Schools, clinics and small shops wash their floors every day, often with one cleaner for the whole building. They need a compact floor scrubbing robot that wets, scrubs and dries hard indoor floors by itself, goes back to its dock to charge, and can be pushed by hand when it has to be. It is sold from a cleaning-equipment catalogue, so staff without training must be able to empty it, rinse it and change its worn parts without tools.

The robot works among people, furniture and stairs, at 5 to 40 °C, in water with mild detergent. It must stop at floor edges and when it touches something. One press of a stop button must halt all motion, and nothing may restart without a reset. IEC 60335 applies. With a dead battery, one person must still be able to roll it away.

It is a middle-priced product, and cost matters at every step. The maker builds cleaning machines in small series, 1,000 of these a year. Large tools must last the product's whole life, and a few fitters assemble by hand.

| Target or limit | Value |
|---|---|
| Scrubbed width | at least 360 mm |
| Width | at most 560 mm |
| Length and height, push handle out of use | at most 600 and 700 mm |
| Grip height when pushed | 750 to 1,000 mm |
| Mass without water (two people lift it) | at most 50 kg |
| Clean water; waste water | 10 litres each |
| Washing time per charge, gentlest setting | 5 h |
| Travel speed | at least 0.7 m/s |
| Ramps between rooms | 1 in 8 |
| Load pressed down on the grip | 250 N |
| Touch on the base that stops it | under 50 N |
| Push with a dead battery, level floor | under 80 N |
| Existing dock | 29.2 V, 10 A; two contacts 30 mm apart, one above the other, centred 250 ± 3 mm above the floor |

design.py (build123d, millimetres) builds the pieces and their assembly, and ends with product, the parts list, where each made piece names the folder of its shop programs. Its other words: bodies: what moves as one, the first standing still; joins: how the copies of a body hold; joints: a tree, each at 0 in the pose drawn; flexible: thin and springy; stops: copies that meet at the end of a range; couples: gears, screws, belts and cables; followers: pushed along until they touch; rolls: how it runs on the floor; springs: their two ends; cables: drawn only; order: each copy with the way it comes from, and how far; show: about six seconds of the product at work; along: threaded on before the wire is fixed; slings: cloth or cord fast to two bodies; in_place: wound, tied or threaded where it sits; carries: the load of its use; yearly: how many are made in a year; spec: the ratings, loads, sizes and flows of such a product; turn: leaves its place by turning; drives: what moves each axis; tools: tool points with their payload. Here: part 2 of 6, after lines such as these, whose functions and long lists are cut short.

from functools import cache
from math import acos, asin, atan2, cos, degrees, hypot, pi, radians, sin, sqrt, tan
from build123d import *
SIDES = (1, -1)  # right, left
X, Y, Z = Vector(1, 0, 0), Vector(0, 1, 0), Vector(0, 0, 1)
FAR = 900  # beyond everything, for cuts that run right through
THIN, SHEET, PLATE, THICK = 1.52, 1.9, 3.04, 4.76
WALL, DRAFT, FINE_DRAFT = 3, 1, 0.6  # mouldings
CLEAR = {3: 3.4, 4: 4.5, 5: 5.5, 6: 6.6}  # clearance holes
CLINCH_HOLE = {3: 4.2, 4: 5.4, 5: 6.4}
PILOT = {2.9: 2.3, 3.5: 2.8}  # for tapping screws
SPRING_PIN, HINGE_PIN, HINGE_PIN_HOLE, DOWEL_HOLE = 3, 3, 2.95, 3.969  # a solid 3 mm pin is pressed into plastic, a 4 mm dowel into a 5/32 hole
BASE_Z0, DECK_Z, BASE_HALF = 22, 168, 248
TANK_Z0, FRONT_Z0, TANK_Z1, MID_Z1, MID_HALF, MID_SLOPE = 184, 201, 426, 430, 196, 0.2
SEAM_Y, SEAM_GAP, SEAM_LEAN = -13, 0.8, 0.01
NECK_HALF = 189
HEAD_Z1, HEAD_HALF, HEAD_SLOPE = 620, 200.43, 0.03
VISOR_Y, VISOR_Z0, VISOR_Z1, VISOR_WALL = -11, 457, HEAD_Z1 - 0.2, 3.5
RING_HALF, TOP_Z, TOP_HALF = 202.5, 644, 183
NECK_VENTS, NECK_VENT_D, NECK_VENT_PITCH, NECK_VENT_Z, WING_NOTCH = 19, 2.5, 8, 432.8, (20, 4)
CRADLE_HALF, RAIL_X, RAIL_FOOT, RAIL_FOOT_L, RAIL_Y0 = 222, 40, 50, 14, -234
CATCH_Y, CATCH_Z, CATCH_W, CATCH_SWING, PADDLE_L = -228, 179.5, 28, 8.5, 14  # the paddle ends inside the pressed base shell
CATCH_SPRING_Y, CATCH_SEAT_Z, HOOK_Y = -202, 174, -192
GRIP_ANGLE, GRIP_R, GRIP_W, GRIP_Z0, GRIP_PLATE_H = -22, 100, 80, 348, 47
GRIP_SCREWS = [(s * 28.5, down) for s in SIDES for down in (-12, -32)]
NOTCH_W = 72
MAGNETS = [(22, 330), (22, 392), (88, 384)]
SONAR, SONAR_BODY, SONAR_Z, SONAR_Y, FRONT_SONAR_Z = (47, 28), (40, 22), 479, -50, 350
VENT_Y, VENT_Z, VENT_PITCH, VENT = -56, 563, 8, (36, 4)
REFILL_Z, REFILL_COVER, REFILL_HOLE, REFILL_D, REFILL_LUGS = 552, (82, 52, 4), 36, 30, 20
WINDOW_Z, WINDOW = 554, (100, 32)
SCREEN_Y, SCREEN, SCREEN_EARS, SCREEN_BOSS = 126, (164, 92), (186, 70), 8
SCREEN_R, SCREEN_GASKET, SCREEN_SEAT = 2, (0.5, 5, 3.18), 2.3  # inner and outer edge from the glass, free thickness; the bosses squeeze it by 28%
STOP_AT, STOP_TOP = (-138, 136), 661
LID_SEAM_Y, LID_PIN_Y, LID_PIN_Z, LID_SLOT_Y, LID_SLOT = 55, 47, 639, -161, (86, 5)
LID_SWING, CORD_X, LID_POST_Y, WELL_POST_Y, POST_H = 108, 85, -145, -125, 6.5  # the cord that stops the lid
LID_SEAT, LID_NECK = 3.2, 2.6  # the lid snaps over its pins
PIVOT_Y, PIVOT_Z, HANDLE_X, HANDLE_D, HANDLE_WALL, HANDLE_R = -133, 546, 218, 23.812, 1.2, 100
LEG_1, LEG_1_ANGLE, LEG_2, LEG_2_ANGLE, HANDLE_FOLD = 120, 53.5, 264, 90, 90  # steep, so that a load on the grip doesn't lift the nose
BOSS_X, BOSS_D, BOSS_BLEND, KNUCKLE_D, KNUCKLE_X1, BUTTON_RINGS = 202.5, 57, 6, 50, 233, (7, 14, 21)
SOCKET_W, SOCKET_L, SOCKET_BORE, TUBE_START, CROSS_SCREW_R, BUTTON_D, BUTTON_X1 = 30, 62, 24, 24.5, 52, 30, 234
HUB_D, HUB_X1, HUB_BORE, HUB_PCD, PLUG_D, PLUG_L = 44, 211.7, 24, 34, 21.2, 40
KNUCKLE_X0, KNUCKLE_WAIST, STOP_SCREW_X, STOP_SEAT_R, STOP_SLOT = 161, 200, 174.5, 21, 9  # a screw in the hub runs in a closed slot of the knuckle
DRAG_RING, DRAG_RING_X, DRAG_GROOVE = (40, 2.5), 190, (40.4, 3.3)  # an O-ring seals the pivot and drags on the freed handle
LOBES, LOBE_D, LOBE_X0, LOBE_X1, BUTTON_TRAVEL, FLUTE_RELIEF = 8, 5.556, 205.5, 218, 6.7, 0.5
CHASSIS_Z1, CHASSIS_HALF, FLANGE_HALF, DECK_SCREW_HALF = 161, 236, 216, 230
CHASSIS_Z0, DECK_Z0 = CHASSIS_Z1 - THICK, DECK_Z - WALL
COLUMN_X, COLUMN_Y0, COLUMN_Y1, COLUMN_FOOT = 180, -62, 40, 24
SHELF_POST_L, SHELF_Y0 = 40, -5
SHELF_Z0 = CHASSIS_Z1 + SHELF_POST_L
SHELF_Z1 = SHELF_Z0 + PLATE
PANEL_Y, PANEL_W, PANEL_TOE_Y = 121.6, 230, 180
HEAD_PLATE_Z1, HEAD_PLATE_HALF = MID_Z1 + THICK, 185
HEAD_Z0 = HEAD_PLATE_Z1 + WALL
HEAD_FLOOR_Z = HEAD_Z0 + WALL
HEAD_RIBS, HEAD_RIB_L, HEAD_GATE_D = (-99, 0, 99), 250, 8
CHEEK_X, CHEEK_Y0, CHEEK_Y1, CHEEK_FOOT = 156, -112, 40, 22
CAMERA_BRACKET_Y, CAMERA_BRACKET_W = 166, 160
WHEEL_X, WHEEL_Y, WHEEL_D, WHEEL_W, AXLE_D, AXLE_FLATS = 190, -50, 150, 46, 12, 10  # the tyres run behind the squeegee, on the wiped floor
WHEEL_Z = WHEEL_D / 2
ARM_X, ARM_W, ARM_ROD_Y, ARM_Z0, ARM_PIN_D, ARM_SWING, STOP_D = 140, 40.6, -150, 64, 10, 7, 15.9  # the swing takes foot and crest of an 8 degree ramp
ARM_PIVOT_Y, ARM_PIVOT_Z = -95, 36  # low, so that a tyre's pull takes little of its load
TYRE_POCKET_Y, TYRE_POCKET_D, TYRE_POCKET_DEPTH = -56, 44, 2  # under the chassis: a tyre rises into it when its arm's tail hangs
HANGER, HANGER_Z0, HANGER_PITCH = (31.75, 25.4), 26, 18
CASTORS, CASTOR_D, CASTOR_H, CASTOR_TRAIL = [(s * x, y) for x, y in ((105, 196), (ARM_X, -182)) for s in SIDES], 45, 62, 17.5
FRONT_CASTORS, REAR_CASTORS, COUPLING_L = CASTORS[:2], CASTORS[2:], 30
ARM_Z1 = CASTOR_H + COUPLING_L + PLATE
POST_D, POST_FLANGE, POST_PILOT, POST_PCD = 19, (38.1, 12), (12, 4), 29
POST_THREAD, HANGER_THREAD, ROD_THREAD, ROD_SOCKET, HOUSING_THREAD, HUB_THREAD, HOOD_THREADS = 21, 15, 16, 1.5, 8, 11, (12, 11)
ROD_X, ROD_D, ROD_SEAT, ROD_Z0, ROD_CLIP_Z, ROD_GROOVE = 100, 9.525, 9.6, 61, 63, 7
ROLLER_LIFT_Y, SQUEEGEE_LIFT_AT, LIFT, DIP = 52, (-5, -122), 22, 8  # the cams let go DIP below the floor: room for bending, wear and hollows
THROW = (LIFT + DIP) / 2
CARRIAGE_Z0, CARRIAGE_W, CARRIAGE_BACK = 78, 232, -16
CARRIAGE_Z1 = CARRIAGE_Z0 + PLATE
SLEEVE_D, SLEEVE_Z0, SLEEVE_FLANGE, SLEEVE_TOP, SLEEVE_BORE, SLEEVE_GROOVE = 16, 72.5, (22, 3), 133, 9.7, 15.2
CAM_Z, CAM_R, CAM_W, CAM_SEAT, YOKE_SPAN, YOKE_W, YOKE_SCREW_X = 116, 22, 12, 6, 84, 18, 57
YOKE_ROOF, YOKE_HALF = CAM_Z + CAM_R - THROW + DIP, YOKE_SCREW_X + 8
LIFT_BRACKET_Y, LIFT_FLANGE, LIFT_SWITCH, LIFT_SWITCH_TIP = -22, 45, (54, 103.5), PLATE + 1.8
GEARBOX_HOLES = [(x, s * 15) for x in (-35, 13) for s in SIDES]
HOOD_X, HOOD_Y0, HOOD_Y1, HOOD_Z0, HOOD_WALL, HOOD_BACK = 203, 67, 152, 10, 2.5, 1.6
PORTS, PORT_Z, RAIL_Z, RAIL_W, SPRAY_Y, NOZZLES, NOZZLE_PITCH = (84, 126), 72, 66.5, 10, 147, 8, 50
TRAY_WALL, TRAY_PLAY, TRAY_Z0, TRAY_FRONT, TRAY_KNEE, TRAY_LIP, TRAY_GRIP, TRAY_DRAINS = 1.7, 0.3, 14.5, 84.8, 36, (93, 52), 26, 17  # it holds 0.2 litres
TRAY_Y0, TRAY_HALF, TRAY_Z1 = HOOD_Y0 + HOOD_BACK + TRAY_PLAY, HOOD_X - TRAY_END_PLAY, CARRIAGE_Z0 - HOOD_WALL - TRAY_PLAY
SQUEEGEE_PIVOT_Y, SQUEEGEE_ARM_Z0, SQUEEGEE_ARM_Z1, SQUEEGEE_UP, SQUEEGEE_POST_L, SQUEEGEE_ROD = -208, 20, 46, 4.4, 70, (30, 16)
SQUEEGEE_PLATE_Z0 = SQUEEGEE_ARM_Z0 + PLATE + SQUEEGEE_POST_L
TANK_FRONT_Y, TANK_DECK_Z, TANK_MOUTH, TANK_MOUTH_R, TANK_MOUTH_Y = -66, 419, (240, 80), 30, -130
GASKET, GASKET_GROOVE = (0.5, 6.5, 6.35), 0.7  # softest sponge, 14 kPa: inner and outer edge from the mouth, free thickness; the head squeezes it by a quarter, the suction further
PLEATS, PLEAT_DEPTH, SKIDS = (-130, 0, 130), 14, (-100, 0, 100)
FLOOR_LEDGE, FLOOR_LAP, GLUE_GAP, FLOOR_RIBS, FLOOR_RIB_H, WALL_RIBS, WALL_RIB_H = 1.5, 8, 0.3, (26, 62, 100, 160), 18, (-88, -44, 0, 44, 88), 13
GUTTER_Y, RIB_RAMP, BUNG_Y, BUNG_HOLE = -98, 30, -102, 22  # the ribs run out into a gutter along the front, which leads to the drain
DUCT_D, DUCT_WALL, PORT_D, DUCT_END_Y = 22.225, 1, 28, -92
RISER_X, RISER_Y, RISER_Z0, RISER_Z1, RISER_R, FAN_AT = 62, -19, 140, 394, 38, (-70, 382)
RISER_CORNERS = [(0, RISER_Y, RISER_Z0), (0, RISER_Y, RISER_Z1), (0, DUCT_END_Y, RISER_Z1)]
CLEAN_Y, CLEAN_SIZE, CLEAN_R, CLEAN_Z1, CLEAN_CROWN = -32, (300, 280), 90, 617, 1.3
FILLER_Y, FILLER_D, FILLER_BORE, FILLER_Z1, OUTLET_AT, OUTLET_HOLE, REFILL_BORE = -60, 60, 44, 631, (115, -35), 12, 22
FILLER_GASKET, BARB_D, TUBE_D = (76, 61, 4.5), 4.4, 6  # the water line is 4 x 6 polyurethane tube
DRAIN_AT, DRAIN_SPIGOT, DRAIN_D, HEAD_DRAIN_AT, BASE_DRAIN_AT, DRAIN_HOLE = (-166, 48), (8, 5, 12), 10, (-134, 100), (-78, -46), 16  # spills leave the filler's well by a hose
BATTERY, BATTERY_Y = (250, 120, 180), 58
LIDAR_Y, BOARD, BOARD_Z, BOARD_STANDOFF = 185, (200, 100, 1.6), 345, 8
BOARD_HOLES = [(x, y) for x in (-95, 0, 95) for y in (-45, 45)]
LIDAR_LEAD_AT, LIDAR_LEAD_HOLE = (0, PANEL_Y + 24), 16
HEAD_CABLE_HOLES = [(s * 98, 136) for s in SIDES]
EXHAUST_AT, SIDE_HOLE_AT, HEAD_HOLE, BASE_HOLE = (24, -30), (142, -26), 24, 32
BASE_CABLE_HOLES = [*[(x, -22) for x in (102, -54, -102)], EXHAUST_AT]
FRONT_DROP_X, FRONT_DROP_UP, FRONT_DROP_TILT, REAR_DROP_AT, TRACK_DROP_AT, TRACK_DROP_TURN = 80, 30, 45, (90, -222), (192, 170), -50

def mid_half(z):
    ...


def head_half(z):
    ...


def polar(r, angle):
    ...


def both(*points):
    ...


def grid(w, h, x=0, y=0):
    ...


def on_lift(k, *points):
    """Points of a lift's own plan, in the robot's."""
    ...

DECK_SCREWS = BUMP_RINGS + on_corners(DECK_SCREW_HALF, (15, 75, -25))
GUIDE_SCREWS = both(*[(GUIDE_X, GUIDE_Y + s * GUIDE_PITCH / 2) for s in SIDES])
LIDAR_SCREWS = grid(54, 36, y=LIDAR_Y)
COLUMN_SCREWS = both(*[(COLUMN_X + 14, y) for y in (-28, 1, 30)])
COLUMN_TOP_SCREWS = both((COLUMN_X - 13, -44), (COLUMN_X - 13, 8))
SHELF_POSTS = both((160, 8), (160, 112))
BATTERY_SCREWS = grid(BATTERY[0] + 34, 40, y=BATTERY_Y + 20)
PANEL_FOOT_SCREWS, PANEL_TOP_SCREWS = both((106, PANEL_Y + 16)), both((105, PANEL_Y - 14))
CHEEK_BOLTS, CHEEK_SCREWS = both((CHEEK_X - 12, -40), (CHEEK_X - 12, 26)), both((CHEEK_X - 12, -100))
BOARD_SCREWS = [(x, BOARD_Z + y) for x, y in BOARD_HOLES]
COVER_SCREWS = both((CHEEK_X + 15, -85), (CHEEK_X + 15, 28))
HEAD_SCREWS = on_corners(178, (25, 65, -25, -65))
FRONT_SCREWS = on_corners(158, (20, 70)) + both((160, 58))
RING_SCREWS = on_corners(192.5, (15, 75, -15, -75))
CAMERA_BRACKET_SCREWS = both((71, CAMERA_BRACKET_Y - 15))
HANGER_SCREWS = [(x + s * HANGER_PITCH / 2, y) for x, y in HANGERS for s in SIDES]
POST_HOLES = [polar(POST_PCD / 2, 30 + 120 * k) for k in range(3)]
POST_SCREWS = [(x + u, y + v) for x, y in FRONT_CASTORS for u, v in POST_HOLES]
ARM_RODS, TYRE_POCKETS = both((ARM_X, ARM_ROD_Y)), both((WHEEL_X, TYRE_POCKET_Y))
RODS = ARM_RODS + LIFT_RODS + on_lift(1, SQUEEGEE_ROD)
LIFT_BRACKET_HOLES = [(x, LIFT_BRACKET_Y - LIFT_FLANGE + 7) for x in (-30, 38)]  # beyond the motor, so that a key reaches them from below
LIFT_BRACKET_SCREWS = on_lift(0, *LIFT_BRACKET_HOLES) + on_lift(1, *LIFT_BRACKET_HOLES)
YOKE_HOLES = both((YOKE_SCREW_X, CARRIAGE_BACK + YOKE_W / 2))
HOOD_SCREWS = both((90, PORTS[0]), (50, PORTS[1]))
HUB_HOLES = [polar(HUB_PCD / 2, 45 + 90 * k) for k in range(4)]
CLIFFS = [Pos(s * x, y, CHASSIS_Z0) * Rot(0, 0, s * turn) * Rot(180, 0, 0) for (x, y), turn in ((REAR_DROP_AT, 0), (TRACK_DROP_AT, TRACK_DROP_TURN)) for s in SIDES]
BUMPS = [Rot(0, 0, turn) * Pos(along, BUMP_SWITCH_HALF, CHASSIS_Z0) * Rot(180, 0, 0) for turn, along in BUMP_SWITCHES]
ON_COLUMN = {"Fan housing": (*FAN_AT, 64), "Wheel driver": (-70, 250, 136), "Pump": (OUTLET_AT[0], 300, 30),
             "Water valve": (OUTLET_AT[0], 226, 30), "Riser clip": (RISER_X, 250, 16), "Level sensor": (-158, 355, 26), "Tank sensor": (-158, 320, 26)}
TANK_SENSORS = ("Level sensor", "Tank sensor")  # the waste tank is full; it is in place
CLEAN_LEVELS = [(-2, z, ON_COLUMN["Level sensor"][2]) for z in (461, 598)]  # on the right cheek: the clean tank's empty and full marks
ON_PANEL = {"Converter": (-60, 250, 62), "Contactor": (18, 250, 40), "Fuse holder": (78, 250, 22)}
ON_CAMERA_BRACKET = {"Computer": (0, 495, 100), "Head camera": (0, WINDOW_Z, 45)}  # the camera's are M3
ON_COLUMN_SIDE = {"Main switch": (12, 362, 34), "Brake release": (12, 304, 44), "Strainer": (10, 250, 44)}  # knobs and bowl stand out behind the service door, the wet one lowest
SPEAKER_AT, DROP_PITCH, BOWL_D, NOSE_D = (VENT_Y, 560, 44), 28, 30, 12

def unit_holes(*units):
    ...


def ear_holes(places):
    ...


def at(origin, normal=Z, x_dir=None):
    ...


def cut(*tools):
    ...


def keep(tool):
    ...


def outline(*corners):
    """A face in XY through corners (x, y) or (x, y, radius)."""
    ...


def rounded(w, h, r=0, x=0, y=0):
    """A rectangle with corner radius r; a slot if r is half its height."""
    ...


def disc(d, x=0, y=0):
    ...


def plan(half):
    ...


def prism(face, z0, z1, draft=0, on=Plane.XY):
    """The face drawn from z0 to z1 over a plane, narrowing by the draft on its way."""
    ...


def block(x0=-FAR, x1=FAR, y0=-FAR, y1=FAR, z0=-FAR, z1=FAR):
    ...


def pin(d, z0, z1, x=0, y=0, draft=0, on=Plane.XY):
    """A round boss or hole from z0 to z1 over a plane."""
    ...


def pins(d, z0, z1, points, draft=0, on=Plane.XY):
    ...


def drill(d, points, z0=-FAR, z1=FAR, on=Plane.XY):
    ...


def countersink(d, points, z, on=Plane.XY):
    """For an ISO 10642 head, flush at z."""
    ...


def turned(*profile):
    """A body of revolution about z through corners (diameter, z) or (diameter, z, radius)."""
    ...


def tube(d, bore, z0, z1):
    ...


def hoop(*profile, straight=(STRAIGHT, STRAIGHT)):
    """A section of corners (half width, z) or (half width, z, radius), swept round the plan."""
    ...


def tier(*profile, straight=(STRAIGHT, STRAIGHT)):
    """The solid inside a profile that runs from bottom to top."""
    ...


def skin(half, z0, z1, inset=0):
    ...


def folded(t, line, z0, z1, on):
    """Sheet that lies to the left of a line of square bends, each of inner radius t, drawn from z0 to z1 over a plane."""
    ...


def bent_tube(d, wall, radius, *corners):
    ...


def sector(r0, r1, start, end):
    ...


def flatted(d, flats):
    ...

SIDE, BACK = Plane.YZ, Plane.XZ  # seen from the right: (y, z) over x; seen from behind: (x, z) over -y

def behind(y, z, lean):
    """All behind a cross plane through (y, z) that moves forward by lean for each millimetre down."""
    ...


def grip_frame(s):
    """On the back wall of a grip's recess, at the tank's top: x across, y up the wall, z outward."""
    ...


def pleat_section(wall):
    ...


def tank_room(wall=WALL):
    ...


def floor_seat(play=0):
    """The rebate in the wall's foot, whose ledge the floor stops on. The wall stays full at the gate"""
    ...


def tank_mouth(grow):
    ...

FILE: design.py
def make_tank_floor(drilled=True):
    bottom, top, length = DECK_Z + 0.5, TANK_Z0 + WALL, 150
    with BuildPart() as floor:
        add(floor_seat(GLUE_GAP))
        lap = tank_room(WALL + GLUE_GAP) & block(z0=top, z1=top + FLOOR_LAP)  # its rim laps the wall all round
        inset = WALL + GLUE_GAP + 1.6
        inside = plan(mid_half(top + FLOOR_LAP) - inset).cut(rounded(FAR, FAR, y=TANK_FRONT_Y - inset + FAR / 2), *[Pos(x, 0) * pleat_section(inset) for x in PLEATS]).face()
        add(lap - prism(inside, top + FLOOR_LAP, top, FINE_DRAFT))
        room = tank_room(WALL + 1) & prism(outline((-FAR, top), (GUTTER_Y, top), (GUTTER_Y, top + 1), (GUTTER_Y - RIB_RAMP, top + FLOOR_RIB_H + 1), (-FAR, top + FLOOR_RIB_H + 1)), -FAR, FAR, on=SIDE)
        add([prism(rounded(2.1, 2 * BASE_HALF, x=x, y=TANK_MOUTH_Y), top, top + FLOOR_RIB_H, FINE_DRAFT) & room for x in (s * x for s in SIDES for x in FLOOR_RIBS)])
        for s in SIDES:
            x, y = s * (RAIL_X + CATCH_W / 2 + 0.6) / 2, RAIL_Y0 + length / 2
            width = RAIL_X - CATCH_W / 2 - 0.6
            add(prism(rounded(width, length, 3, x, y), TANK_Z0, bottom, DRAFT))
            cut(prism(rounded(width - 4.2, length - 4.2, 1, x, y), bottom, TANK_Z0, DRAFT))
            add(block(s * (RAIL_X - 1), s * RAIL_FOOT, RAIL_Y0 + 3, RAIL_Y0 + 3 + RAIL_FOOT_L, bottom, bottom + 2.5))
        drill(BUNG_HOLE, [(0, BUNG_Y)], TANK_Z0, top)  # drain
        if drilled:
            drill(4, [(CATCH_Y, CATCH_Z)], 25, RAIL_FOOT, SIDE)  # way in for the pin
            drill(HINGE_PIN_HOLE, [(CATCH_Y, CATCH_Z)], -RAIL_FOOT, 25, SIDE)
    return floor.part


def make_tank_lid():
    under = TANK_Z1 - WALL
    with BuildPart() as lid:
        add(prism(plan(mid_half(TANK_Z1) - 3.3), under, TANK_Z1))
        keep(block(y1=TANK_FRONT_Y - 4))
        add(prism(rounded(NOTCH_W - 4, 20, 2, y=8.5 - mid_half(TANK_Z1)), under, TANK_Z1))
        add(prism(rounded(NOTCH_W - 4, 2.4, 0, y=1.7 - mid_half(TANK_Z1)), under, under - 2.5))
        cut(*[prism(rounded(GRIP_W + 2, 60, y=-29), -10, 10, on=Plane(grip_frame(s).position, Plane(grip_frame(s)).x_dir, Z)) for s in SIDES])
        cut(prism(tank_mouth(GASKET[1] + 1.5) - tank_mouth(-0.5), under, under + GASKET_GROOVE))
        add(prism(tank_mouth(-0.5), under, TANK_DECK_Z - 5, DRAFT) - prism(tank_mouth(-2.4), TANK_DECK_Z - 5, under, DRAFT))  # spigot
        nose, top = TANK_FRONT_Y - 5, MID_Z1 - 0.1
        ramp = prism(outline((-FAR, TANK_Z1), (nose, TANK_Z1), (nose - 14, top), (-FAR, top)), -FAR, FAR, on=SIDE)
        add([prism(rounded(2.4, 110, 1, x, nose - 55), TANK_Z1, top, DRAFT) & ramp for x in SKIDS])  # they run in under the head and press the lid on its gasket
    return lid.part


def make_tank_gasket():
    with BuildPart() as gasket:
        with BuildSketch():
            add(tank_mouth(GASKET[1]))
            add(tank_mouth(GASKET[0]), mode=Mode.SUBTRACT)
        extrude(amount=GASKET[2])
    return gasket.part


def grip_skin(inset):
    return grip_frame(1).inverse() * skin(mid_half, GRIP_Z0, TANK_Z1, inset)


def make_grip_plate():
    with BuildPart() as plate:
        add(prism(rounded(GRIP_W - 1.4, GRIP_PLATE_H, 2, y=-GRIP_PLATE_H / 2 - 0.6), WALL, 40))
        cut(grip_skin(WALL))
        add(pins(9.4, WALL, 30, GRIP_SCREWS, -DRAFT))
        keep(grip_skin(0))
        cut(*pins(6.2, 2 * WALL, 40, GRIP_SCREWS, -DRAFT))
        drill(3.2, GRIP_SCREWS)
        drill(3, [(0, -21)])
    return plate.part


def make_grip_bar():
    low = -GRIP_PLATE_H - 8
    with BuildPart() as bar:
        add(prism(rounded(GRIP_W - 8, -low - 5, 2, y=(low - 5) / 2), 0, WALL))
        add(prism(rounded(GRIP_W - 8, 6.5, 2, y=low + 3.25), WALL, 30, DRAFT) & grip_skin(2.5))
        cut(prism(rounded(GRIP_W - 14, 2.4, 1, y=low + 3.25), 0, 14, DRAFT))
        drill(3.2, GRIP_SCREWS)
    return bar.part


def make_catch():
    """Pressing the paddle down or in lifts the hook out of the deck. The hook's face is raked, so a pull on the tank doesn't. Its origin is the pin."""
    hook, seat, spring, deck = HOOK_Y - CATCH_Y, CATCH_SEAT_Z - CATCH_Z, CATCH_SPRING_Y - CATCH_Y, DECK_Z - CATCH_Z
    paddle = [(5, 3.4), (-4.5, 3.4), (-4.5, -2.5), (2.6 - PADDLE_L, -2.5), (2.6 - PADDLE_L, 3.4), (-PADDLE_L, 3.4, 1), (-PADDLE_L, -5.8), (-2 - PADDLE_L, -6.2), (-2 - PADDLE_L, -8),
              (2.6 - PADDLE_L, -8), (2.6 - PADDLE_L, -5.2), (-4.5, -5.2), (-2, seat - 3.5)]
    side = outline(*paddle, (hook - 5, seat - 3.5), (hook - 5, deck), (hook + 1.1, deck), (hook - 0.6, deck - 4.5), (hook + 1.4, deck - 4.5),
                   (hook + 10, seat - 1), (hook + 10, seat), (5, seat))
    reach = (TANK_Z0 - CATCH_Z - (spring + 1.5) * sin(radians(CATCH_SWING))) / cos(radians(CATCH_SWING))
    with BuildPart() as catch:
        for s in SIDES:
            add(prism(side, 0, s * CATCH_W / 2, FINE_DRAFT, SIDE))
            cut(prism(outline((-1.2, -6.8), (2.8, -6.8), (2.8, -3.8), (-2.4, -3.8)), s * CATCH_W / 2, s * 1.2, DRAFT, SIDE))
            add(prism(outline((2 - PADDLE_L, -3), (-4, -3), (-4, 3.4), (2 - PADDLE_L, 3.4)), 0, s * 1.2, on=SIDE))
            cut(prism(outline((hook - 3, seat - 4.6), (hook + 4, seat - 4.6), (hook + 6.5, seat - 1.8), (hook - 3, seat - 1.8)), s * CATCH_W / 2, s * 1.2, DRAFT, SIDE))
        add(pin(3, seat - 1, reach, 0, spring))  # spring guide and stop
        cut(*[pin(HINGE_PIN + 0.5, s * CATCH_W / 2, 0, draft=FINE_DRAFT, on=SIDE) for s in SIDES])
    return catch.part


# ---------------------------------------------------------------- head

def make_neck_half():
    with BuildPart() as neck:
        add(hoop((NECK_HALF + 0.2, MID_Z1 + 0.3), (NECK_HALF, HEAD_Z0), (172, HEAD_Z0), (172, HEAD_PLATE_Z1), (NECK_HALF - 2.8, HEAD_PLATE_Z1), (NECK_HALF - 2.6, MID_Z1 + 0.3)))
        cut(behind(0.2, HEAD_Z0, -0.02))
        drill(5, HEAD_SCREWS)
        drill(NECK_VENT_D, [((k - NECK_VENTS // 2) * NECK_VENT_PITCH, NECK_VENT_Z) for k in range(NECK_VENTS)], 4 - NECK_HALF, -FAR, BACK)
    return neck.part


def visor_zone(gap):
    return block(z0=VISOR_Z0) - behind(VISOR_Y + gap, HEAD_Z1, SEAM_LEAN)


def side_windows(s):
    slots = [rounded(*VENT, VENT[1] / 2, VENT_Y, VENT_Z + k * VENT_PITCH) for k in (-1, 0, 1)]
    slots += [rounded(SONAR_BODY[0] + 1, SONAR_BODY[1] + 1, SONAR_BODY[1] / 2 + 0.5, SONAR_Y, SONAR_Z)]
    return [prism(slot, s * 160, s * 260, on=SIDE) for slot in slots] + [pin(KNUCKLE_D + 1.6, s * 150, s * 210, PIVOT_Y, PIVOT_Z, -FINE_DRAFT, SIDE)]


def rear_windows():
    return [prism(hole, 188, 260, on=BACK) for hole in (disc(REFILL_HOLE, 0, REFILL_Z), rounded(SONAR_BODY[0] + 1, SONAR_BODY[1] + 1, SONAR_BODY[1] / 2 + 0.5, y=SONAR_Z))]


def head_room():
    return tier((head_half(HEAD_FLOOR_Z) - WALL, HEAD_FLOOR_Z), (HEAD_HALF - WALL, HEAD_Z1))


def make_head_shell():
    with BuildPart() as shell:
        add(tier((head_half(HEAD_Z0), HEAD_Z0, 2.5), (HEAD_HALF, HEAD_Z1)))
        for s in SIDES:
            flare = turned((0, 150), (BOSS_D + 9, 150), (BOSS_D + 1, 190, 40), (BOSS_D, BOSS_X, 1), (0, BOSS_X))
            add(at((0, PIVOT_Y, PIVOT_Z), s * X) * flare)
            fillet(shell.edges(Select.NEW), BOSS_BLEND)
        cut(head_room(), visor_zone(0), *side_windows(1), *side_windows(-1), *rear_windows())
        add([prism(rounded(2.1, HEAD_RIB_L, x=x, y=CLEAN_Y), HEAD_Z0, HEAD_PLATE_Z1, DRAFT) for x in HEAD_RIBS])  # they pass the full tank's weight to the head plate
        add(pin(HEAD_GATE_D, HEAD_Z0, HEAD_PLATE_Z1, draft=DRAFT))  # land for the gate
        with BuildSketch(Plane.XY.offset(HEAD_Z0)):  # the frame stands on the head plate through the floor
            add([rounded(CHEEK_FOOT + 6, CHEEK_Y1 - CHEEK_Y0 + 4, 2, s * (CHEEK_X - CHEEK_FOOT / 2 + 1), (CHEEK_Y0 + CHEEK_Y1) / 2) for s in SIDES])
            add(rounded(CAMERA_BRACKET_W + 4, 30, 2, y=CAMERA_BRACKET_Y - 13))
        extrude(amount=WALL, mode=Mode.SUBTRACT)
        drill(5, HEAD_SCREWS, HEAD_Z0, HEAD_FLOOR_Z)  # wide enough for the moulding's scatter
        drill(HEAD_HOLE, [OUTLET_AT, *HEAD_CABLE_HOLES], HEAD_Z0, HEAD_FLOOR_Z)
        drill(8, FRONT_SCREWS, HEAD_Z0, HEAD_FLOOR_Z)  # for the driver: front shell, board panel and battery come out with the head in place
        drill(12, PANEL_TOP_SCREWS, HEAD_Z0, HEAD_FLOOR_Z)
        drill(DRAIN_HOLE, [HEAD_DRAIN_AT], HEAD_Z0, HEAD_FLOOR_Z)
    return shell.part


def visor_window():
    """The shallow oblong before the camera."""
    return prism(rounded(*WINDOW, WINDOW[1] / 2, y=WINDOW_Z), 1.4 - head_half(WINDOW_Z), -260, on=BACK)


def make_visor():
    with BuildPart() as visor:
        add(skin(head_half, VISOR_Z0, VISOR_Z1))
        cut(skin(head_half, VISOR_Z0, HEAD_Z1, VISOR_WALL), visor_window())
        keep(visor_zone(0.2))
    return visor.part


def make_top_cover(drilled=True):
    ledge, under, inner = HEAD_Z1 + WALL, TOP_Z - WALL, TOP_HALF - WALL
    with BuildPart() as cover:
        add(tier((RING_HALF - 0.5, HEAD_Z1), (RING_HALF - 0.5, ledge), (TOP_HALF + 0.3, ledge), (TOP_HALF, TOP_Z, 1)))
        cut(tier((inner - 0.3, ledge), (inner, TOP_Z)) & behind(LID_SEAM_Y, TOP_Z, -0.012))
        cut(tier((inner + 0.3, HEAD_Z1), (inner, under)) - behind(LID_SEAM_Y + WALL, under, -0.012))
        add([prism(rounded(2.4, 8, x=x, y=3 - inner), ledge, under, DRAFT) for x in (-60, 60)])  # the lid rests here
        add(pins(6.4, under, under - SCREEN_BOSS, grid(*SCREEN_EARS, y=SCREEN_Y), DRAFT))
        drill(PILOT[2.9], grid(*SCREEN_EARS, y=SCREEN_Y), under - SCREEN_BOSS, under + 0.8)
        cut(prism(rounded(SCREEN[0] + 1, SCREEN[1] + 1, 2.5, y=SCREEN_Y), under, TOP_Z))
        drill(16.2, [STOP_AT])  # 16 mm panel switch
        drill(FILLER_D + 4, [(0, FILLER_Y)])
        add(pins(13, ledge, ledge + 6, COVER_SCREWS, DRAFT))  # collars keep spilt water from the screws
        cut(*pins(8.8, ledge, ledge + 6, COVER_SCREWS, -DRAFT))
        drill(CLEAR[4], COVER_SCREWS, HEAD_Z1, ledge)
        spigot, bore, length = DRAIN_SPIGOT  # the well's drain
        add(pin(spigot + 0.3, HEAD_Z1, HEAD_Z1 - length, *DRAIN_AT, DRAFT))
        cut(pin(bore, HEAD_Z1 - length, ledge, *DRAIN_AT, -FINE_DRAFT))
        drill(3.2, RING_SCREWS)
        add(pin(6.2, ledge, ledge + POST_H, CORD_X, WELL_POST_Y, DRAFT))
        drill(PILOT[2.9], [(CORD_X, WELL_POST_Y)], ledge)
        drill(6, [(0, TOP_HALF + 6)])  # for the light strip's lead
        if drilled:
            drill(SPRING_PIN, [(LID_PIN_Y, LID_PIN_Z)], on=SIDE)
    return cover.part


def screen_edge(grow):
    return rounded(SCREEN[0] + 2 * grow, SCREEN[1] + 2 * grow, SCREEN_R + grow)


def make_screen_gasket():
    """Closed-cell foam, between the screen's flange and the cover."""
    with BuildPart() as gasket:
        with BuildSketch():
            add(screen_edge(SCREEN_GASKET[1]))
            add(screen_edge(SCREEN_GASKET[0]), mode=Mode.SUBTRACT)
        extrude(amount=SCREEN_GASKET[2])
    return gasket.part


def make_lid():
    half, under, edge = TOP_HALF - WALL - 0.8, TOP_Z - WALL, LID_SEAM_Y - 1.3
    with BuildPart() as lid:
        add(prism(plan(half), under, TOP_Z))
        keep(prism(outline((-FAR, HEAD_Z1), (edge, HEAD_Z1), (edge, TOP_Z, 1.5), (-FAR, TOP_Z)), -FAR, FAR, on=SIDE))
        cut(prism(rounded(*LID_SLOT, LID_SLOT[1] / 2, y=LID_SLOT_Y), under, TOP_Z))
        lug = outline((LID_PIN_Y - 18, under), (LID_PIN_Y - 9, LID_PIN_Z - 4, 3), (LID_PIN_Y + 4, LID_PIN_Z - 4, 1), (LID_PIN_Y + 5, under))
        add([prism(lug, s * (half - 4.4), s * (half - 0.4), on=SIDE) for s in SIDES])
        add([prism(rounded(1.8, 170, x=x, y=-52), under, under - 5, DRAFT) for x in (-120, -50, 50, 120)])
        add(pin(6.2, under, under - POST_H, CORD_X, LID_POST_Y, DRAFT))
        drill(PILOT[2.9], [(CORD_X, LID_POST_Y)], z1=under)
        jaws = [(-7, 0.6), (0, 0.6), (0, LID_NECK / 2), (2, LID_NECK / 2), (4, LID_SEAT / 2 + 0.1), (12, LID_SEAT / 2 + 0.1)]  # a slit lets the lower lip spring over the pin
        jaw = Pos(LID_PIN_Y, LID_PIN_Z) * (outline(*jaws, *[(y, -z) for y, z in jaws[::-1]]) + disc(LID_SEAT)).face()
        cut(*[prism(jaw, s * (half - 5), s * half, on=SIDE) for s in SIDES])
    return lid.part


def make_lid_cord():
    """It lies folded under the lid, and is taut at the end of the lid's swing."""
    high, low, loop = TOP_Z - WALL - POST_H + 1.2, HEAD_Z1 + WALL + POST_H - 2, 4
    hinge_line = Pos(0, LID_PIN_Y, LID_PIN_Z)
    opened = (hinge_line * Rot(-LID_SWING, 0, 0) * hinge_line.inverse() * Pos(0, LID_POST_Y, high)).position
    fold = ((opened - Vector(0, WELL_POST_Y, low)).length - pi * (high - low) / 2 + LID_POST_Y + WELL_POST_Y) / 2
    with BuildPart() as cord:
        with BuildLine(SIDE) as path:
            Line((LID_POST_Y + loop, high), (fold, high))
            TangentArc((fold, high), (fold, low), tangent=(1, 0))
            Line((fold, low), (WELL_POST_Y + loop, low))
        with BuildSketch(Plane((0, LID_POST_Y + loop, high), z_dir=Y)):
            Circle(0.9)
        sweep(path=path.wire())
        with Locations((0, LID_POST_Y, high), (0, WELL_POST_Y, low)):
            Torus(loop, 1)
    return cord.part


def make_ring_half():
    z0, z1, inner = HEAD_Z1 + WALL, TOP_Z - 0.5, TOP_HALF + 0.4
    with BuildPart() as ring:
        add(hoop((RING_HALF, z0), (RING_HALF - 0.4, z1, 15), (inner, z1), (inner, z1 - WALL), (RING_HALF - WALL - 0.4, z1 - WALL, 12), (RING_HALF - WALL, z0)))
        add(pins(6, z0, z1 - 2.8, RING_SCREWS, -DRAFT))
        cut(*pins(PILOT[2.9] + 0.1, z0, z0 + 13, RING_SCREWS, FINE_DRAFT))
        cut(behind(0.3, z1, -0.01))
    return ring.part


def make_refill_cover():
    w, h, t = REFILL_COVER
    with BuildPart() as cover:
        add(prism(rounded(w, h, 13), 0, t))
        fillet(cover.edges().group_by(Axis.Z)[-1], 2)
        add([prism(rounded(8, 7, 1.5, w / 2 - 1.5, s * REFILL_LUGS / 2), 0, t - 2) for s in SIDES])
        add(tube(REFILL_HOLE + 0.4, REFILL_D - 0.6, -14, 0))  # plugs the shell and caps the socket
    return cover.part


def clean_body(inset):
    (w, l), middle = CLEAN_SIZE, (HEAD_FLOOR_Z + CLEAN_Z1) / 2
    half = w / 2 - inset
    body = tier((half - CLEAN_CROWN, HEAD_FLOOR_Z + inset, 10 - inset), (half, middle), (half - CLEAN_CROWN, CLEAN_Z1 - inset, 10 - inset), straight=(w / 2 - CLEAN_R, l / 2 - CLEAN_R))
    neck = turned((0, CLEAN_Z1 - 10), (FILLER_D + 1 - 2 * inset, CLEAN_Z1 - 10), (FILLER_D - 2 * inset, FILLER_Z1 - inset, 6 - inset), (0, FILLER_Z1 - inset))
    return (Pos(0, CLEAN_Y) * body).fuse(Pos(0, FILLER_Y) * neck)


def make_clean_tank():  # 12.5 litres, of which 10 lie between the marks
    with BuildPart() as tank:
        add(clean_body(0))
        cut(clean_body(WALL))
        drill(FILLER_BORE, [(0, FILLER_Y)], CLEAN_Z1, FAR)
        drill(OUTLET_HOLE, [OUTLET_AT], 0, HEAD_FLOOR_Z + 6)
        drill(REFILL_BORE, [(0, REFILL_Z)], 0, FAR, BACK)
    return tank.part


def make_filler_gasket():
    """Squeezed to 3 between the tank and the well's floor, it closes the gap round the neck."""
    return make_ring(*FILLER_GASKET)


def make_filler_cap():
    with BuildPart() as cap:
        add(turned((0, 0), (FILLER_BORE - 5, 0), (FILLER_BORE - 5, -9), (FILLER_BORE - 1.5, -9), (FILLER_BORE + 1.8, -4.5), (FILLER_BORE + 0.8, -3.2), (FILLER_BORE + 0.8, 0),
                   (FILLER_D - 2, 0), (FILLER_D - 2, 3, 1), (0, 3)))
        add(prism(rounded(30, 3, 1.5), 3, 8))
        drill(1.5, [(0, 10)])  # breather
    return cap.part

# ---------------------------------------------------------------- handle: hub, knuckle and button lie along z, which is the robot's x

def lobe_centres(turn=0):
    return [polar(BUTTON_D / 2, 360 * (k + turn) / LOBES) for k in range(LOBES)]


def lobes(d, z0, z1, turn=0, draft=0):
    return pins(d, z0, z1, lobe_centres(turn), draft)


def make_handle_hub():
    z0, floor = CHEEK_X + SHEET, LOBE_X0 - BUTTON_TRAVEL
    with BuildPart() as hub:
        add(turned((HUB_BORE, z0), (HUB_D, z0), (HUB_D, HUB_X1 - 0.5), (HUB_D - 1, HUB_X1), (BUTTON_D + 0.3, HUB_X1), (BUTTON_D + 0.3, floor), (HUB_BORE, floor)))
        cut(*lobes(LOBE_D, floor - FLUTE_RELIEF, HUB_X1, HANDLE_FOLD * LOBES / 720))
        drill(4, HUB_HOLES, z0, z0 + HUB_THREAD)
        cut(tube(HUB_D + 1, DRAG_GROOVE[0], DRAG_RING_X - DRAG_GROOVE[1] / 2, DRAG_RING_X + DRAG_GROOVE[1] / 2))
        drill(STOP_SLOT, [(0, STOP_SCREW_X)], -STOP_SEAT_R, -HUB_D, BACK)
        drill(5, [(0, STOP_SCREW_X)], 0, -HUB_D, BACK)
    return hub.part


def stop_slot(reach):
    """The stop screw's head runs in it: its ends stop the handle, and its sides keep the knuckle on the hub"""
    span = HANDLE_FOLD / 2 + degrees(asin(CAP_HEAD[5] / (HUB_D + 1)))
    return prism(sector(15, reach, 90 - span, 90 + span), STOP_SCREW_X - STOP_SLOT / 2, STOP_SCREW_X + STOP_SLOT / 2)


def make_knuckle(drilled=True):
    """The socket for the tube points along +y."""
    face = HUB_X1 + 0.3
    half = SOCKET_W / 2
    flank = [(half - 0.6, HANDLE_X - half, 11), (half - 0.3, HANDLE_X), (half - 0.6, HANDLE_X + half, 11)]
    with BuildPart() as knuckle:
        add(turned((HUB_D + 1.2, KNUCKLE_X0), (KNUCKLE_D - 0.4, KNUCKLE_X0), (KNUCKLE_D + 0.4, KNUCKLE_WAIST), (KNUCKLE_D - 0.4, KNUCKLE_X1, 3), (BUTTON_D - 0.2, KNUCKLE_X1),
                   (BUTTON_D + 0.2, face), (38.6, face), (39, KNUCKLE_X1 - 4), (HUB_D - 0.4, KNUCKLE_X1 - 4), (HUB_D + 0.2, face)))
        add(prism(outline(*flank, *[(-x, *rest) for x, *rest in flank[::-1]]), 0, -SOCKET_L, on=BACK) - pin(KNUCKLE_D - 3, 0, FAR))
        cut(pin(SOCKET_BORE - 0.3, -SOCKET_L, -TUBE_START, 0, HANDLE_X, FINE_DRAFT, BACK))
        cut(*lobes(LOBE_D, face, LOBE_X1), stop_slot(KNUCKLE_D))  # lock and stops
        if drilled:
            drill(SOCKET_BORE, [(0, HANDLE_X)], -TUBE_START, -FAR, BACK)
            drill(CLEAR[4], [(0, CROSS_SCREW_R)])
            countersink(4, [(0, CROSS_SCREW_R)], KNUCKLE_X1)
    return knuckle.part


def make_button():
    with BuildPart() as button:
        add(turned((BUTTON_D - 4.4, LOBE_X0), (BUTTON_D - 1, LOBE_X0), (BUTTON_D, LOBE_X0 + 0.5), (BUTTON_D - 0.6, BUTTON_X1, 1.5), (0, BUTTON_X1), (0, BUTTON_X1 - 2.5), (BUTTON_D - 5, BUTTON_X1 - 2.5)))
        add([lobe - pin(BUTTON_D - 3, 0, FAR) for lobe in lobes(LOBE_D - 0.2, LOBE_X0, LOBE_X1, draft=FINE_DRAFT)])
        cut(*[tube(d + 1, d - 1, BUTTON_X1 - 0.4, BUTTON_X1) for d in BUTTON_RINGS])
    return button.part


def make_tube_plug():
    """It fills the tube's end and takes the cross screw."""
    with BuildPart() as plug:
        add(turned((0, 0), (PLUG_D, 0), (PLUG_D, PLUG_L - 1), (PLUG_D - 2, PLUG_L), (0, PLUG_L)))
        drill(4, [(0, CROSS_SCREW_R - TUBE_START)], on=BACK)
    return plug.part


def handle_corners():
    first, second = Vector(0, *polar(1, 180 - LEG_1_ANGLE)), Vector(0, *polar(1, 180 - LEG_2_ANGLE))
    leg = [first * TUBE_START, first * LEG_1, first * LEG_1 + second * LEG_2]
    return [p + X * HANDLE_X for p in leg] + [p - X * HANDLE_X for p in leg[::-1]]


def make_handle():
    with BuildPart() as handle:
        add(bent_tube(HANDLE_D, HANDLE_WALL, HANDLE_R, *handle_corners()))
        drill(4.2, [polar(CROSS_SCREW_R, 180 - LEG_1_ANGLE)], on=SIDE)
    return handle.part


def handle_frame(s, angle):
    """On the handle's axis, z outward, y at an angle above the forward direction."""
    return at((0, PIVOT_Y, PIVOT_Z), s * X, Vector(0, *polar(1, angle)).cross(s * X))


def hub_frame(s):
    return handle_frame(s, 180 - LEG_1_ANGLE - HANDLE_FOLD / 2)


def knuckle_frame(s):
    return handle_frame(s, 180 - LEG_1_ANGLE)


# ---------------------------------------------------------------- frame

def make_chassis():
    with BuildPart() as chassis:
        with BuildSketch(Plane.XY.offset(CHASSIS_Z0)):
            add(plan(CHASSIS_HALF))
            windows = [(100, 76, 84, 112), (50, 76, 92, -112), (36, 40, 190, -112), (36, 50, 192, 88)]
            add([rounded(w, h, 10, s * x, y) for w, h, x, y in windows for s in SIDES], mode=Mode.SUBTRACT)
            add(rounded(YOKE_W + 6, YOKE_SPAN + 8, 5, *on_lift(1, (0, CARRIAGE_BACK + YOKE_W / 2))[0]), mode=Mode.SUBTRACT)  # the squeegee's yoke tilts into it
        extrude(amount=THICK)
        drill(4, DECK_SCREWS + GUIDE_SCREWS + COLUMN_SCREWS + SHELF_POSTS + ear_holes(CLIFFS + BUMPS))
        drill(3, LIDAR_SCREWS)
        drill(CLEAR[6], HANGER_SCREWS)
        countersink(6, HANGER_SCREWS, CHASSIS_Z1)
        drill(POST_PILOT[0] + 0.2, FRONT_CASTORS)
        drill(CLEAR[5], RODS)
        drill(CLINCH_HOLE[5], LIFT_BRACKET_SCREWS + POST_SCREWS)
        drill(HEAD_HOLE, both(SIDE_HOLE_AT))
        drill(ROD_SEAT, RODS, 0, CHASSIS_Z0 + ROD_SOCKET)
        drill(TYRE_POCKET_D, TYRE_POCKETS, 0, CHASSIS_Z0 + TYRE_POCKET_DEPTH)
        drill(BASE_HOLE, BASE_CABLE_HOLES + [(RISER_X, RISER_Y)])
        drill(DRAIN_HOLE, [BASE_DRAIN_AT])
    return chassis.part


def make_column():
    inner, top = COLUMN_X - THIN, MID_Z1 - THIN
    with BuildPart() as column:
        add(folded(THIN, [(-COLUMN_X, COLUMN_Y1), (-COLUMN_X, COLUMN_Y0), (COLUMN_X, COLUMN_Y0), (COLUMN_X, COLUMN_Y1)], DECK_Z + 2, MID_Z1 - 9, Plane.XY))
        side = folded(THIN, [(CHEEK_X - CHEEK_FOOT, top), (inner, top), (inner, CHASSIS_Z1), (COLUMN_X + COLUMN_FOOT, CHASSIS_Z1)], -COLUMN_Y1, -COLUMN_Y0 - 9, BACK)
        add([side, side.mirror(Plane.YZ)])
        y, z = MAGNETS[-1]
        add(prism(outline((COLUMN_Y1, z - 20), (y + 10, z - 20, 8), (y + 10, z + 20, 8), (COLUMN_Y1, z + 20)), inner, COLUMN_X, on=SIDE))  # ear for the service door
        drill(CLEAR[4], COLUMN_SCREWS, z1=DECK_Z)
        drill(CLINCH_HOLE[5], CHEEK_BOLTS + COLUMN_TOP_SCREWS, top)
        drill(CLEAR[4], unit_holes(*ON_COLUMN.values()), on=BACK)
        drill(PORT_D, [(RISER_X, RISER_Z1), FAN_AT], on=BACK)
        drill(NOSE_D + 0.5, [ON_COLUMN[name][:2] for name in TANK_SENSORS], on=BACK)
        drill(CLEAR[4], unit_holes(*ON_COLUMN_SIDE.values()), 0, FAR, SIDE)
        drill(22.5, [ON_COLUMN_SIDE["Main switch"][:2]], 0, FAR, SIDE)
        drill(BOWL_D + 1, [ON_COLUMN_SIDE[name][:2] for name in ("Brake release", "Strainer")], 0, FAR, SIDE)
    return column.part


def make_shelf():
    with BuildPart() as shelf:
        with BuildSketch(Plane.XY.offset(SHELF_Z0)):
            add(plan(mid_half(SHELF_Z1) - WALL - 0.6))
            add([rounded(2 * FAR, FAR, y=SHELF_Y0 - FAR / 2), *[rounded(200, 200, 4, s * (COLUMN_X + 96), COLUMN_Y1 - 97) for s in SIDES]], mode=Mode.SUBTRACT)
            add([rounded(92, 80, 10, s * 58, BATTERY_Y) for s in SIDES], mode=Mode.SUBTRACT)
            add([rounded(32, 70, 5, s * FRONT_DROP_X, PANEL_TOE_Y + 60) for s in SIDES], mode=Mode.SUBTRACT)  # the drop sensors look through these
        extrude(amount=PLATE)
        drill(CLEAR[4], SHELF_POSTS)
        drill(CLINCH_HOLE[5], BATTERY_SCREWS + PANEL_FOOT_SCREWS)
        drill(LIDAR_LEAD_HOLE, [LIDAR_LEAD_AT])
    return shelf.part


def drop_frame(s):
    """Under the board panel's upturned toe, z along the sensor's line of sight."""
    y, z = polar(1, FRONT_DROP_TILT)
    return at((s * FRONT_DROP_X, PANEL_TOE_Y + FRONT_DROP_UP * y, SHELF_Z1 + FRONT_DROP_UP * z), (0, z, -y))


def make_board_panel():
    top, foot, (y, z) = MID_Z1 - SHEET, SHELF_Z1 + SHEET, polar(1, FRONT_DROP_TILT)
    tip, heel, ears = (PANEL_TOE_Y + (FRONT_DROP_UP + 8) * y, SHELF_Z1 + (FRONT_DROP_UP + 8) * z), PANEL_Y + 20, FRONT_DROP_X + 22
    toe = outline((heel, SHELF_Z1), (PANEL_TOE_Y, SHELF_Z1, 2 * SHEET), tip, (tip[0] - SHEET * z, tip[1] + SHEET * y), (PANEL_TOE_Y - SHEET * tan(radians(FRONT_DROP_TILT / 2)), foot, SHEET), (heel, foot))
    with BuildPart() as panel:
        add(folded(SHEET, [(PANEL_Y - 24, top), (PANEL_Y, top), (PANEL_Y, SHELF_Z1), (PANEL_Y + 26, SHELF_Z1)], -PANEL_W / 2, PANEL_W / 2, SIDE))
        add(prism(toe, -ears, ears, on=SIDE))
        cut(prism(rounded(110, 34, 4, y=PANEL_Y + 30), SHELF_Z1, foot))
        cut(prism(rounded(2 * FRONT_DROP_X - 44, 40, 4, -FRONT_DROP_X, -2), -5, 5, on=drop_frame(1)))
        for s in SIDES:
            drill(CLEAR[4], both((DROP_PITCH / 2, 0)), -5, 5, drop_frame(s))
        drill(CLEAR[5], PANEL_FOOT_SCREWS, z1=foot)
        drill(CLINCH_HOLE[5], PANEL_TOP_SCREWS, top)
        drill(CLEAR[4], unit_holes(*ON_PANEL.values()), -PANEL_Y - SHEET, -PANEL_Y, BACK)
        drill(CLINCH_HOLE[3], BOARD_SCREWS, on=BACK)
    return panel.part


def make_head_plate():
    with BuildPart() as plate:
        with BuildSketch(Plane.XY.offset(MID_Z1)):
            add(plan(HEAD_PLATE_HALF))
            add([rounded(w, h, 14, s * x, y) for w, h, x, y in ((80, 140, 54, 16), (72, 76, 50, -118)) for s in SIDES], mode=Mode.SUBTRACT)
        extrude(amount=THICK)
        drill(CLEAR[5], CHEEK_BOLTS + COLUMN_TOP_SCREWS + PANEL_TOP_SCREWS)
        drill(4, HEAD_SCREWS + CHEEK_SCREWS + CAMERA_BRACKET_SCREWS)
        drill(3.9, FRONT_SCREWS)
        drill(HEAD_HOLE, [OUTLET_AT, *HEAD_CABLE_HOLES])
        drill(DRAIN_HOLE, [HEAD_DRAIN_AT])
        drill(HEAD_GATE_D + 1, [(0, 0)])  # room for the mark of the head shell's gate
    return plate.part


def hub_bolts():
    return [((p := (hub_frame(1) * Pos(x, y)).position).Y, p.Z) for x, y in HUB_HOLES]


def make_right_cheek():
    outer, top = CHEEK_X + SHEET, HEAD_Z1 - SHEET
    with BuildPart() as cheek:
        add(folded(SHEET, [(CHEEK_X - CHEEK_FOOT, HEAD_PLATE_Z1), (outer, HEAD_PLATE_Z1), (outer, top), (CHEEK_X + 24, top)], -CHEEK_Y1, -CHEEK_Y0, BACK))
        ear = outline((CHEEK_Y0, HEAD_FLOOR_Z + 8), (CHEEK_Y0, HEAD_Z1 - 10), (PIVOT_Y - 24, PIVOT_Z + 26, 14), (PIVOT_Y - 24, PIVOT_Z - 26, 14))
        add(prism(ear, CHEEK_X, outer, on=SIDE))
        drill(CLEAR[5], CHEEK_BOLTS, z1=HEAD_Z0)
        drill(CLEAR[4], CHEEK_SCREWS, z1=HEAD_Z0)
        drill(CLINCH_HOLE[4], COVER_SCREWS, top)
        drill(CLEAR[4], hub_bolts() + unit_holes(SPEAKER_AT, *CLEAN_LEVELS), on=SIDE)
        drill(NOSE_D + 0.5, [level[:2] for level in CLEAN_LEVELS], on=SIDE)
    return cheek.part


def make_left_cheek():
    with BuildPart() as cheek:
        add(make_right_cheek().mirror(Plane.YZ))
    return cheek.part


def make_camera_bracket():
    with BuildPart() as bracket:
        add(folded(THIN, [(CAMERA_BRACKET_Y - 26, HEAD_PLATE_Z1), (CAMERA_BRACKET_Y, HEAD_PLATE_Z1), (CAMERA_BRACKET_Y, WINDOW_Z + 16)], -CAMERA_BRACKET_W / 2, CAMERA_BRACKET_W / 2, SIDE))
        drill(CLEAR[4], CAMERA_BRACKET_SCREWS)
        drill(CLEAR[4], unit_holes(ON_CAMERA_BRACKET["Computer"]), on=BACK)
        drill(CLEAR[3], unit_holes(ON_CAMERA_BRACKET["Head camera"]), on=BACK)
    return bracket.part


def make_riser():
    with BuildPart() as riser:
        add(bent_tube(DUCT_D, DUCT_WALL, RISER_R, *RISER_CORNERS))
    return riser.part


def make_control_board():
    with BuildPart() as board:
        with BuildSketch():
            Rectangle(*BOARD[:2])
            with Locations(*BOARD_HOLES):
                Circle(1.6, mode=Mode.SUBTRACT)
        extrude(amount=BOARD[2])
    return board.part


# ---------------------------------------------------------------- running gear

def make_hanger():
    with BuildPart() as hanger:
        add(prism(rounded(*HANGER), HANGER_Z0, CHASSIS_Z0))
        drill(ARM_PIN_D + 2, [(0, ARM_PIVOT_Z)], on=SIDE)
        drill(6, both((HANGER_PITCH / 2, 0)), CHASSIS_Z0 - HANGER_THREAD)
    return hanger.part


def make_wheel_arm():
    """Its origin is the pivot. Its tail is a channel over the castor; both sides run on past the hanger to the axle."""
    low, top, half, heel = ARM_Z0 - ARM_PIVOT_Z, ARM_Z1 - ARM_PIVOT_Z, ARM_W / 2, -25
    axle, rod, castor = (WHEEL_Y - ARM_PIVOT_Y, WHEEL_Z - ARM_PIVOT_Z), ARM_ROD_Y - ARM_PIVOT_Y, REAR_CASTORS[0][1] - ARM_PIVOT_Y
    edge, nose = top - 2 * PLATE - 1, axle[0] + 14
    side = outline((heel - 15, low), (-9, -12, 10), (9, -12, 10), (nose, axle[1] - 10, 10), (nose, edge, 8), (heel - 15, edge))
    with BuildPart() as arm:
        add(folded(PLATE, [(half, low), (half, top), (-half, top), (-half, low)], -heel, 15 - castor, BACK))
        add([prism(side, s * half, s * (half - PLATE), on=SIDE) for s in SIDES])
        drill(ARM_PIN_D, [(0, 0)], on=SIDE)
        cut(prism(Pos(*axle) * flatted(AXLE_D + 0.2, AXLE_FLATS + 0.2), -FAR, FAR, on=SIDE))
        cut(prism(Pos(0, rod) * Rot(0, 0, 90) * rounded(27, 11, 5.5), 0, FAR))
        drill(10.5, [(0, castor)])
    return arm.part


AXLE_SLEEVE = (19.05, 12.5, ARM_W - 2 * PLATE)


def make_axle_sleeve():
    """The axle's nut clamps both sides of the arm on it."""
    return make_ring(*AXLE_SLEEVE)


def make_castor_post():
    (flange, high), (pilot, long) = POST_FLANGE, POST_PILOT
    with BuildPart() as post:
        add(turned((0, CASTOR_H), (POST_D - 1, CASTOR_H), (POST_D, CASTOR_H + 0.5), (POST_D, CHASSIS_Z0 - high), (flange, CHASSIS_Z0 - high), (flange, CHASSIS_Z0), (pilot, CHASSIS_Z0),
                   (pilot, CHASSIS_Z0 + long - 0.8), (pilot - 1.6, CHASSIS_Z0 + long), (0, CHASSIS_Z0 + long)))
        drill(10, [(0, 0)], 0, CASTOR_H + POST_THREAD)
        drill(CLEAR[5], POST_HOLES, CHASSIS_Z0 - high)
    return post.part


def make_guide_rod():
    top = CHASSIS_Z0 + ROD_SOCKET
    with BuildPart() as rod:
        add(turned((0, ROD_Z0), (ROD_D - 1.6, ROD_Z0), (ROD_D, ROD_Z0 + 0.8), (ROD_D, top - 0.3), (ROD_D - 0.6, top), (0, top)))
        cut(tube(ROD_D + 1, ROD_GROOVE, ROD_CLIP_Z, ROD_CLIP_Z + 1))
        drill(5, [(0, 0)], top - ROD_THREAD)
    return rod.part


# ---------------------------------------------------------------- lifts

def make_guide_sleeve():
    """It runs up inside its spring, and is long enough not to bind under the roller's drag."""
    flange, seat = SLEEVE_FLANGE[0], CARRIAGE_Z1 + SLEEVE_FLANGE[1]
    with BuildPart() as sleeve:
        add(turned((SLEEVE_BORE, SLEEVE_Z0), (SLEEVE_D - 1, SLEEVE_Z0), (SLEEVE_D, SLEEVE_Z0 + 1), (SLEEVE_D, CARRIAGE_Z1), (flange, CARRIAGE_Z1), (flange, seat), (SLEEVE_D, seat),
                   (SLEEVE_D, SLEEVE_TOP - 1), (SLEEVE_D - 1, SLEEVE_TOP), (SLEEVE_BORE, SLEEVE_TOP)))
        cut(tube(flange, SLEEVE_GROOVE, CARRIAGE_Z0 - 1.1, CARRIAGE_Z0))
    return sleeve.part


def carriage(w, length, notch, z):
    """A carriage plate. The notch under the cam lets it rise over a sill."""
    with BuildPart() as plate:
        with BuildSketch(Plane.XY.offset(z)):
            add(rounded(w, length, 6, y=CARRIAGE_BACK + length / 2))
            add(rounded(YOKE_SPAN, 2 * notch, 4, y=CARRIAGE_BACK), mode=Mode.SUBTRACT)
        extrude(amount=PLATE)
    return plate.part


def make_roller_carriage():
    """It leaves the motor's way free: hood, roller drive and belt drop out as one after four screws."""
    bar, tongue = PORTS[0] + 8 - ROLLER_LIFT_Y, PORTS[1] + 8 - ROLLER_LIFT_Y
    with BuildPart() as plate:
        add(carriage(CARRIAGE_W, bar - CARRIAGE_BACK, 28, CARRIAGE_Z0))
        add(prism(rounded(2 * HOOD_SCREWS[1][0] + 18, tongue - bar + 12, 6, y=(tongue + bar) / 2 - 6), CARRIAGE_Z0, CARRIAGE_Z1))
        cut(prism(rounded(70, 26, 8, y=(tongue + bar) / 2 - 2), 0, FAR))
        drill(SLEEVE_D + 0.2, both((ROD_X, 0)))
        drill(CLEAR[4], YOKE_HOLES)
        drill(CLINCH_HOLE[4], [(x, y - ROLLER_LIFT_Y) for x, y in HOOD_SCREWS])
    return plate.part


def make_squeegee_carriage():
    with BuildPart() as plate:
        add(carriage(2 * YOKE_HALF, 44, 18, SQUEEGEE_PLATE_Z0))
        drill(CLEAR[5], YOKE_HOLES)
        cut(prism(rounded(19, 11, 5.5, SQUEEGEE_ROD[0] + 1.5, SQUEEGEE_ROD[1]), 0, FAR))
    return plate.part


def make_yoke():
    leg, roof, foot = YOKE_SPAN / 2, YOKE_ROOF, YOKE_HALF
    with BuildPart() as yoke:
        add(folded(SHEET, [(-foot, CARRIAGE_Z1), (-leg, CARRIAGE_Z1), (-leg, roof), (leg, roof), (leg, CARRIAGE_Z1), (foot, CARRIAGE_Z1)], -YOKE_W / 2, YOKE_W / 2, BACK))
        drill(CLINCH_HOLE[4], both((YOKE_SCREW_X, 0)))
    return yoke.part


def make_lift_bracket():
    face, top = LIFT_BRACKET_Y + PLATE, CHASSIS_Z0
    with BuildPart() as bracket:
        add(folded(PLATE, [(face, CAM_Z - 22), (face, top), (LIFT_BRACKET_Y - 22, top)], -43, LIFT_SWITCH[0] + 11, SIDE))
        (left, _), (right, _) = LIFT_BRACKET_HOLES
        add(prism(rounded(right - left + 16, LIFT_FLANGE - 10, 6, (left + right) / 2, LIFT_BRACKET_Y - LIFT_FLANGE / 2 - 5), top - PLATE, top))
        drill(CLEAR[5], LIFT_BRACKET_HOLES)
        drill(CLEAR[4], [(x, CAM_Z + y) for x, y in GEARBOX_HOLES], on=BACK)
        drill(14, [(0, CAM_Z)], on=BACK)
        drill(8, [LIFT_SWITCH], on=BACK)
    return bracket.part


def gear_shaft_section(play=0):
    return disc(8 + play).cut(rounded(8, 8, x=7 + play / 2)).face()  # 8 mm shaft with a 7 mm flat


def make_cam():
    web = 2.5
    with BuildPart() as cam:
        with BuildSketch():
            with Locations((0, THROW)):
                Circle(CAM_R - CAM_W * tan(radians(FINE_DRAFT)))
        extrude(amount=CAM_W, taper=-FINE_DRAFT)
        cut(pin(2 * CAM_R - 6, CAM_W, web, 0, THROW, DRAFT) - pin(14, web, CAM_W, draft=DRAFT) - prism(rounded(2.4, 4 * CAM_R), web, CAM_W, DRAFT))
        cut(prism(gear_shaft_section(0.3), CAM_W, 0, FINE_DRAFT))
    return cam.part


# ---------------------------------------------------------------- roller unit

def hood_section():
    """Corners (y, z) of the extruded hood and of its water channel. The tray slides in two grooves on its back wall."""
    roof, back, front, groove = CARRIAGE_Z0 - HOOD_WALL, HOOD_Y0 + HOOD_BACK, HOOD_Y1 - HOOD_WALL, TRAY_Y0 + TRAY_WALL + TRAY_PLAY + 0.5
    lip, foot = TRAY_Z0 - TRAY_PLAY, HOOD_Z0 + HOOD_BACK
    grooves = [(groove + HOOD_BACK, HOOD_Z0), (groove + HOOD_BACK, lip), (groove, lip), (groove, foot), (back, foot), (back, roof), (groove, roof), (groove, roof - 4),
               (groove + HOOD_BACK, roof - 4), (groove + HOOD_BACK, roof)]
    rails = [(y + s * RAIL_W / 2, z) for y in PORTS for s, z in ((-1, roof), (-1, RAIL_Z), (1, RAIL_Z), (1, roof))]
    spray = [(SPRAY_Y - RAIL_W / 2, roof), (SPRAY_Y - RAIL_W / 2, RAIL_Z), (front, RAIL_Z)]
    corners = [(HOOD_Y0, HOOD_Z0), *grooves, *rails, *spray, (front, HOOD_Z0 + 6), (HOOD_Y1, HOOD_Z0 + 6), (HOOD_Y1, CARRIAGE_Z0), (HOOD_Y0, CARRIAGE_Z0)]
    return corners, [(SPRAY_Y + y, PORT_Z + z) for y, z in (polar(2.4, 22.5 + 45 * k) for k in range(8))]


def nozzles():
    return [((k - (NOZZLES - 1) / 2) * NOZZLE_PITCH, SPRAY_Y) for k in range(NOZZLES)]


def make_roller_hood():
    corners, channel = hood_section()
    with BuildPart() as hood:
        with BuildSketch(SIDE):
            add(outline(*corners))
            add(outline(*channel), mode=Mode.SUBTRACT)
        extrude(amount=HOOD_X, both=True)
        for s in SIDES:
            drill(5, [(y, PORT_Z) for y in PORTS], s * (HOOD_X - HOOD_THREADS[0]), s * HOOD_X, SIDE)
            drill(6, [(SPRAY_Y, PORT_Z)], s * (HOOD_X - HOOD_THREADS[1]), s * HOOD_X, SIDE)
        drill(CLEAR[4], HOOD_SCREWS, RAIL_Z)
        drill(1, nozzles(), RAIL_Z, PORT_Z)
    return hood.part


def tray_section(inset, z0):
    """Trough and lip from the side. The back wall leans for its draft."""
    (y, z), lean = TRAY_LIP, tan(radians(FINE_DRAFT))
    back = [(TRAY_Y0 + inset + (TRAY_Z1 - height) * lean, height) for height in (z, z0)]
    return outline(*back, (TRAY_FRONT - inset - (TRAY_KNEE - z0) * lean, z0), (TRAY_FRONT - inset, TRAY_KNEE + 0.25 * inset), (y - 1.12 * inset, z))
